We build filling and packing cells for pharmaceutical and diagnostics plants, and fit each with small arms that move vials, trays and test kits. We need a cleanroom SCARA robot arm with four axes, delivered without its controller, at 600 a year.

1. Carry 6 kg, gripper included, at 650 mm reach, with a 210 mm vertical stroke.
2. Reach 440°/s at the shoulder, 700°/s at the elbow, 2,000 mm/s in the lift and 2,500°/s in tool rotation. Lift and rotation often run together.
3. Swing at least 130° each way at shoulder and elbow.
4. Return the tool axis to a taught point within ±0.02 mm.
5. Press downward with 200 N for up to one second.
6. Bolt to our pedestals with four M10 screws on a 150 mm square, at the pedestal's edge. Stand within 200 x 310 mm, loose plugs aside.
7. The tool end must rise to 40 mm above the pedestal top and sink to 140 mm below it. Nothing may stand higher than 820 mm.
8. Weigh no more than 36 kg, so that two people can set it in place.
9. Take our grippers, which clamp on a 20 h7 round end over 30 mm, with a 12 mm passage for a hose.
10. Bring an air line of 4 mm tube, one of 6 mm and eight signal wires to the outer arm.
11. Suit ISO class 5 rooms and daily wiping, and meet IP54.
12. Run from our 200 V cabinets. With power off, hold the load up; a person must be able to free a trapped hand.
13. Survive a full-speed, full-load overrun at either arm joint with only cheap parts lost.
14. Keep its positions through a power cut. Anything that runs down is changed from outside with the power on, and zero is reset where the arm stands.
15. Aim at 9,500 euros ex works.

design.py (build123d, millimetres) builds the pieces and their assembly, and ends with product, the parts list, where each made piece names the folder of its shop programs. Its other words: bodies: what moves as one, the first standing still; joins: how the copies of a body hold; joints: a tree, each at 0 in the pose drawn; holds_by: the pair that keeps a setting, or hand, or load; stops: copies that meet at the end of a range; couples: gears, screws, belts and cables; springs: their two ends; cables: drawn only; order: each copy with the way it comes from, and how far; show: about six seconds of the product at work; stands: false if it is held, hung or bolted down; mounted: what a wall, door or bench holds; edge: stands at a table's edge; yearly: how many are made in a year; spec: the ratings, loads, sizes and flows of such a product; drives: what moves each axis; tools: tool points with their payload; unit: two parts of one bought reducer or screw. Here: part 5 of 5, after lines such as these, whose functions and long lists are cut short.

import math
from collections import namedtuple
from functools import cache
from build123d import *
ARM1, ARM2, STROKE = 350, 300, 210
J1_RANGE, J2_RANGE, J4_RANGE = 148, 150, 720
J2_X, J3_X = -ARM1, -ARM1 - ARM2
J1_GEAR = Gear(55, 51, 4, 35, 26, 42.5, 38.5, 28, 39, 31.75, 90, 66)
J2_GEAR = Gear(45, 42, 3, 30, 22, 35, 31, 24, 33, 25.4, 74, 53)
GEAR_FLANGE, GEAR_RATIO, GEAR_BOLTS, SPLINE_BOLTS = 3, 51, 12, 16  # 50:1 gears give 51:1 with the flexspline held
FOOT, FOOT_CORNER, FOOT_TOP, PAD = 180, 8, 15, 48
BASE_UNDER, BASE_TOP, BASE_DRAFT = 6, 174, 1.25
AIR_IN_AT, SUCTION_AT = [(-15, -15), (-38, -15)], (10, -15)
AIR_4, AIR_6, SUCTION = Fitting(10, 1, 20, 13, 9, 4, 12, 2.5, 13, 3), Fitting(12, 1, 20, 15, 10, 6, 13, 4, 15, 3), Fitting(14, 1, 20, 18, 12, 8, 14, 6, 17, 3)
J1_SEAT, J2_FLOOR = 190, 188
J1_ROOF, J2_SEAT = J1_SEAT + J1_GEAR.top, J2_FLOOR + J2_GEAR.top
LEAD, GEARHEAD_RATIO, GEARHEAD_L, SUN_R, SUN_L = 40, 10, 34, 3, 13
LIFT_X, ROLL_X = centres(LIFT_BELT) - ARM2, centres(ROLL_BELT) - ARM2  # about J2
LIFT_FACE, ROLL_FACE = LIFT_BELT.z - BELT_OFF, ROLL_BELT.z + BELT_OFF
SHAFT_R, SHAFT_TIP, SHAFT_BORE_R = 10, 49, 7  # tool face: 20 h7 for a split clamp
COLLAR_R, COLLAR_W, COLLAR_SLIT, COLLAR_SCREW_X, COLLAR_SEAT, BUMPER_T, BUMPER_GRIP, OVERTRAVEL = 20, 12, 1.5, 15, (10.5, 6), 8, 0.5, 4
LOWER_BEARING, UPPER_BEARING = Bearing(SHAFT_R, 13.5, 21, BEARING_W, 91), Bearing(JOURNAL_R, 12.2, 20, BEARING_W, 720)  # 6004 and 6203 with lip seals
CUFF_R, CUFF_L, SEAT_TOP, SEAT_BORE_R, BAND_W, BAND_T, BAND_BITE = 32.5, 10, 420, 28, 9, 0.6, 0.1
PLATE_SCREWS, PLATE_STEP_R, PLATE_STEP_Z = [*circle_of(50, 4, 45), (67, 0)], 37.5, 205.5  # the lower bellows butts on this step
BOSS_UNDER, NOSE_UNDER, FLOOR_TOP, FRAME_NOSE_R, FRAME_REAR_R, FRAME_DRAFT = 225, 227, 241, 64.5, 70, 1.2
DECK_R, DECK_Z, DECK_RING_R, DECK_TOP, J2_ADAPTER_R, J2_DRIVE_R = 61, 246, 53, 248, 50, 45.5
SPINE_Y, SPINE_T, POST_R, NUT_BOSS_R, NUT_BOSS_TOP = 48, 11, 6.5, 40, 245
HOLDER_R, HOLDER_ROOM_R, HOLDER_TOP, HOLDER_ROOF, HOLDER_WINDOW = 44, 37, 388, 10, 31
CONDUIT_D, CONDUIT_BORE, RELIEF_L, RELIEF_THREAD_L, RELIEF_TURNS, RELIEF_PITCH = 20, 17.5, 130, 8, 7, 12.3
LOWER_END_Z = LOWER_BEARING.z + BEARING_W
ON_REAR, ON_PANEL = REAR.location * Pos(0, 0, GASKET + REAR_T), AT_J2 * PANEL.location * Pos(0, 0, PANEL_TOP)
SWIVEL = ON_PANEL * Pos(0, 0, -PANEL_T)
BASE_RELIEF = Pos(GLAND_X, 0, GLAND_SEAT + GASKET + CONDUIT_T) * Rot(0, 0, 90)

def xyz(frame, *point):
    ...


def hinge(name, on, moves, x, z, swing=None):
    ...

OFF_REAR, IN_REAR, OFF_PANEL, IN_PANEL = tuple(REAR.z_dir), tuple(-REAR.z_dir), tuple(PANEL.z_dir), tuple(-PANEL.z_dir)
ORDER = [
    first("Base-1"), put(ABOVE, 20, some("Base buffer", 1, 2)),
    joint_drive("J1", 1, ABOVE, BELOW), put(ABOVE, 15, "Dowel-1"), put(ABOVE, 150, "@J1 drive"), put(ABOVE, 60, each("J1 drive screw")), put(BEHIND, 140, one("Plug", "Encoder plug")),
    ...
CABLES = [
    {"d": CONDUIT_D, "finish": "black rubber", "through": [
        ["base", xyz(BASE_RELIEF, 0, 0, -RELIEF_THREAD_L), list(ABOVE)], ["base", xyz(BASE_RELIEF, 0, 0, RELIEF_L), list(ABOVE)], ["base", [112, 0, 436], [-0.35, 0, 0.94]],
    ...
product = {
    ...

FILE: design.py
    "joints": [
        hinge("J1", "base", "first arm", 0, J1_SEAT + J1_GEAR.top / 2, J1_RANGE),
        hinge("J2", "first arm", "second arm", J2_X, J2_SEAT - J2_GEAR.top / 2, J2_RANGE),
        {"name": "J3", "type": "slide", "on": "second arm", "moves": "bellows ends", "at": [J3_X, 0, NUT_BOSS_TOP], "axis": [0, 0, 1], "range": [-STROKE - OVERTRAVEL, OVERTRAVEL]},
        hinge("J4", "bellows ends", "shaft", J3_X, LOWER_END_Z, J4_RANGE),
        hinge("J1 rotor", "base", "J1 rotor", 0, BASE_TOP),
        hinge("J2 rotor", "second arm", "J2 rotor", J2_X, DECK_TOP),
        hinge("screw nut", "second arm", "screw nut", J3_X, HOLDER_TOP),
        hinge("lift rotor", "second arm", "lift rotor", J2_X + LIFT_X, LIFT_FACE),
        hinge("spline nut", "second arm", "spline nut", J3_X, FLOOR_TOP),
        hinge("roll pulley", "second arm", "roll pulley", J2_X + ROLL_X, ROLL_FACE),
        hinge("roll rotor", "second arm", "roll rotor", J2_X + ROLL_X, ROLL_FACE + GEARHEAD_L),
        {"name": "swivel", "type": "hinge", "on": "second arm", "moves": "swivel", "at": xyz(SWIVEL, 0, 0, 0), "axis": list(OFF_PANEL), "holds_by": "load"},  # the conduit turns it
    ],
    # J1's stud and J2's pin meet their buffers half a degree past each end of the range; the controller works J3 between 0 and -210, and limits J4
    "stops": [{"joint": "J3", "at": OVERTRAVEL, "between": ["Bumper-1", "Spline nut-1"]}, {"joint": "J3", "at": -STROKE - OVERTRAVEL, "between": ["Bumper-2", "Screw nut-1"]}],
    "couples": [
        {"follows": "J1 rotor", "drive": "J1", "ratio": GEAR_RATIO, "between": ["J1 wave generator-1", "J1 circular spline-1"], "unit": True},
        {"follows": "J2 rotor", "drive": "J2", "ratio": -GEAR_RATIO, "between": ["J2 wave generator-1", "J2 circular spline-1"], "unit": True},
        {"follows": "screw nut", "drive": "J3", "ratio": -360 / LEAD, "between": ["Screw nut-1", "Shaft-1"], "unit": True},  # it also turns with J4, so that roll gives no lift
        {"follows": "lift rotor", "drive": "screw nut", "between": ["Lift pulley-1", "Screw nut pulley-1"], "belt": "Lift belt-1"},
        {"follows": "spline nut", "drive": "J4", "ratio": 1, "between": ["Spline nut-1", "Shaft-1"], "unit": True},
        {"follows": "roll pulley", "drive": "spline nut", "between": ["Roll pulley-1", "Spline nut pulley-1"], "belt": "Roll belt-1"},
        {"follows": "roll rotor", "drive": "roll pulley", "ratio": GEARHEAD_RATIO, "between": ["Roll rotor-1", "Gearhead output-1"], "unit": True},
    ],
    "drives": [  # J1 and J2 are rated by their gears, J3 by its motor, J4's peak by its belt
        {"joint": "J1", "by": ["J1 stator-1", "J1 rotor-1"], "rated": 51, "peak": 127, "speed": 440},
        {"joint": "J2", "by": ["J2 stator-1", "J2 rotor-1"], "rated": 33, "peak": 73, "speed": 700},
        {"joint": "J3", "by": ["Lift stator-1", "Lift rotor-1"], "rated": 152, "peak": 457, "speed": 2000, "brake": True, "with": "J4"},
        {"joint": "J4", "by": ["Roll stator-1", "Roll rotor-1"], "rated": 6.5, "peak": 14, "speed": 2500, "brake": True},
    ],
    "tools": [{"on": "Shaft-1", "at": [J3_X, 0, SHAFT_TIP], "payload_kg": 6}],
    "springs": [{"copy": "Upper bellows-1", "from": ["second arm", [J3_X, 0, SEAT_TOP]], "to": ["bellows ends", [J3_X, 0, UPPER_BEARING.z]]},
                {"copy": "Lower bellows-1", "from": ["second arm", [J3_X, 0, PLATE_STEP_Z]], "to": ["bellows ends", [J3_X, 0, LOWER_END_Z]]}],
    "cables": CABLES,
    "order": ORDER,
    "show": [
        {"move": {"J1": 55, "J2": 30, "J4": -90}, "seconds": 1}, {"move": {"J3": -150}, "seconds": 0.6}, {"move": {"J3": 0}, "seconds": 0.6},
        {"move": {"J1": 20, "J2": -125, "J4": 270}, "seconds": 1.4}, {"move": {"J3": -200}, "seconds": 0.7}, {"move": {"J3": 0}, "seconds": 0.7},
        {"move": {"J1": 0, "J2": 0, "J4": 0}, "seconds": 1}],
    "stands": False,
    "mounted": ["Base-1"],
    "edge": [-1, 0, FOOT / 2 + 20],  # the stroke ends below the foot, so it is bolted at the edge of a table or pedestal
    "spec": {"grams": 32000, "volts": 200, "ip": 54, "mates": [["Base-1", "holes 150"]], "loads": [{"on": "Shaft-1", "newtons": 200, "way": [0, 0, 1], "at": [J3_X, 0, SHAFT_TIP]}],
             "flows": [{"of": "air", "in": xyz(BASE_RELIEF, 0, 0, 4 - RELIEF_THREAD_L), "out": xyz(ON_REAR, *SUCTION_AT, SUCTION.high - 3), "bore": 5}]},  # suction: from the conduit's end in its gland, through the base, to the port
}
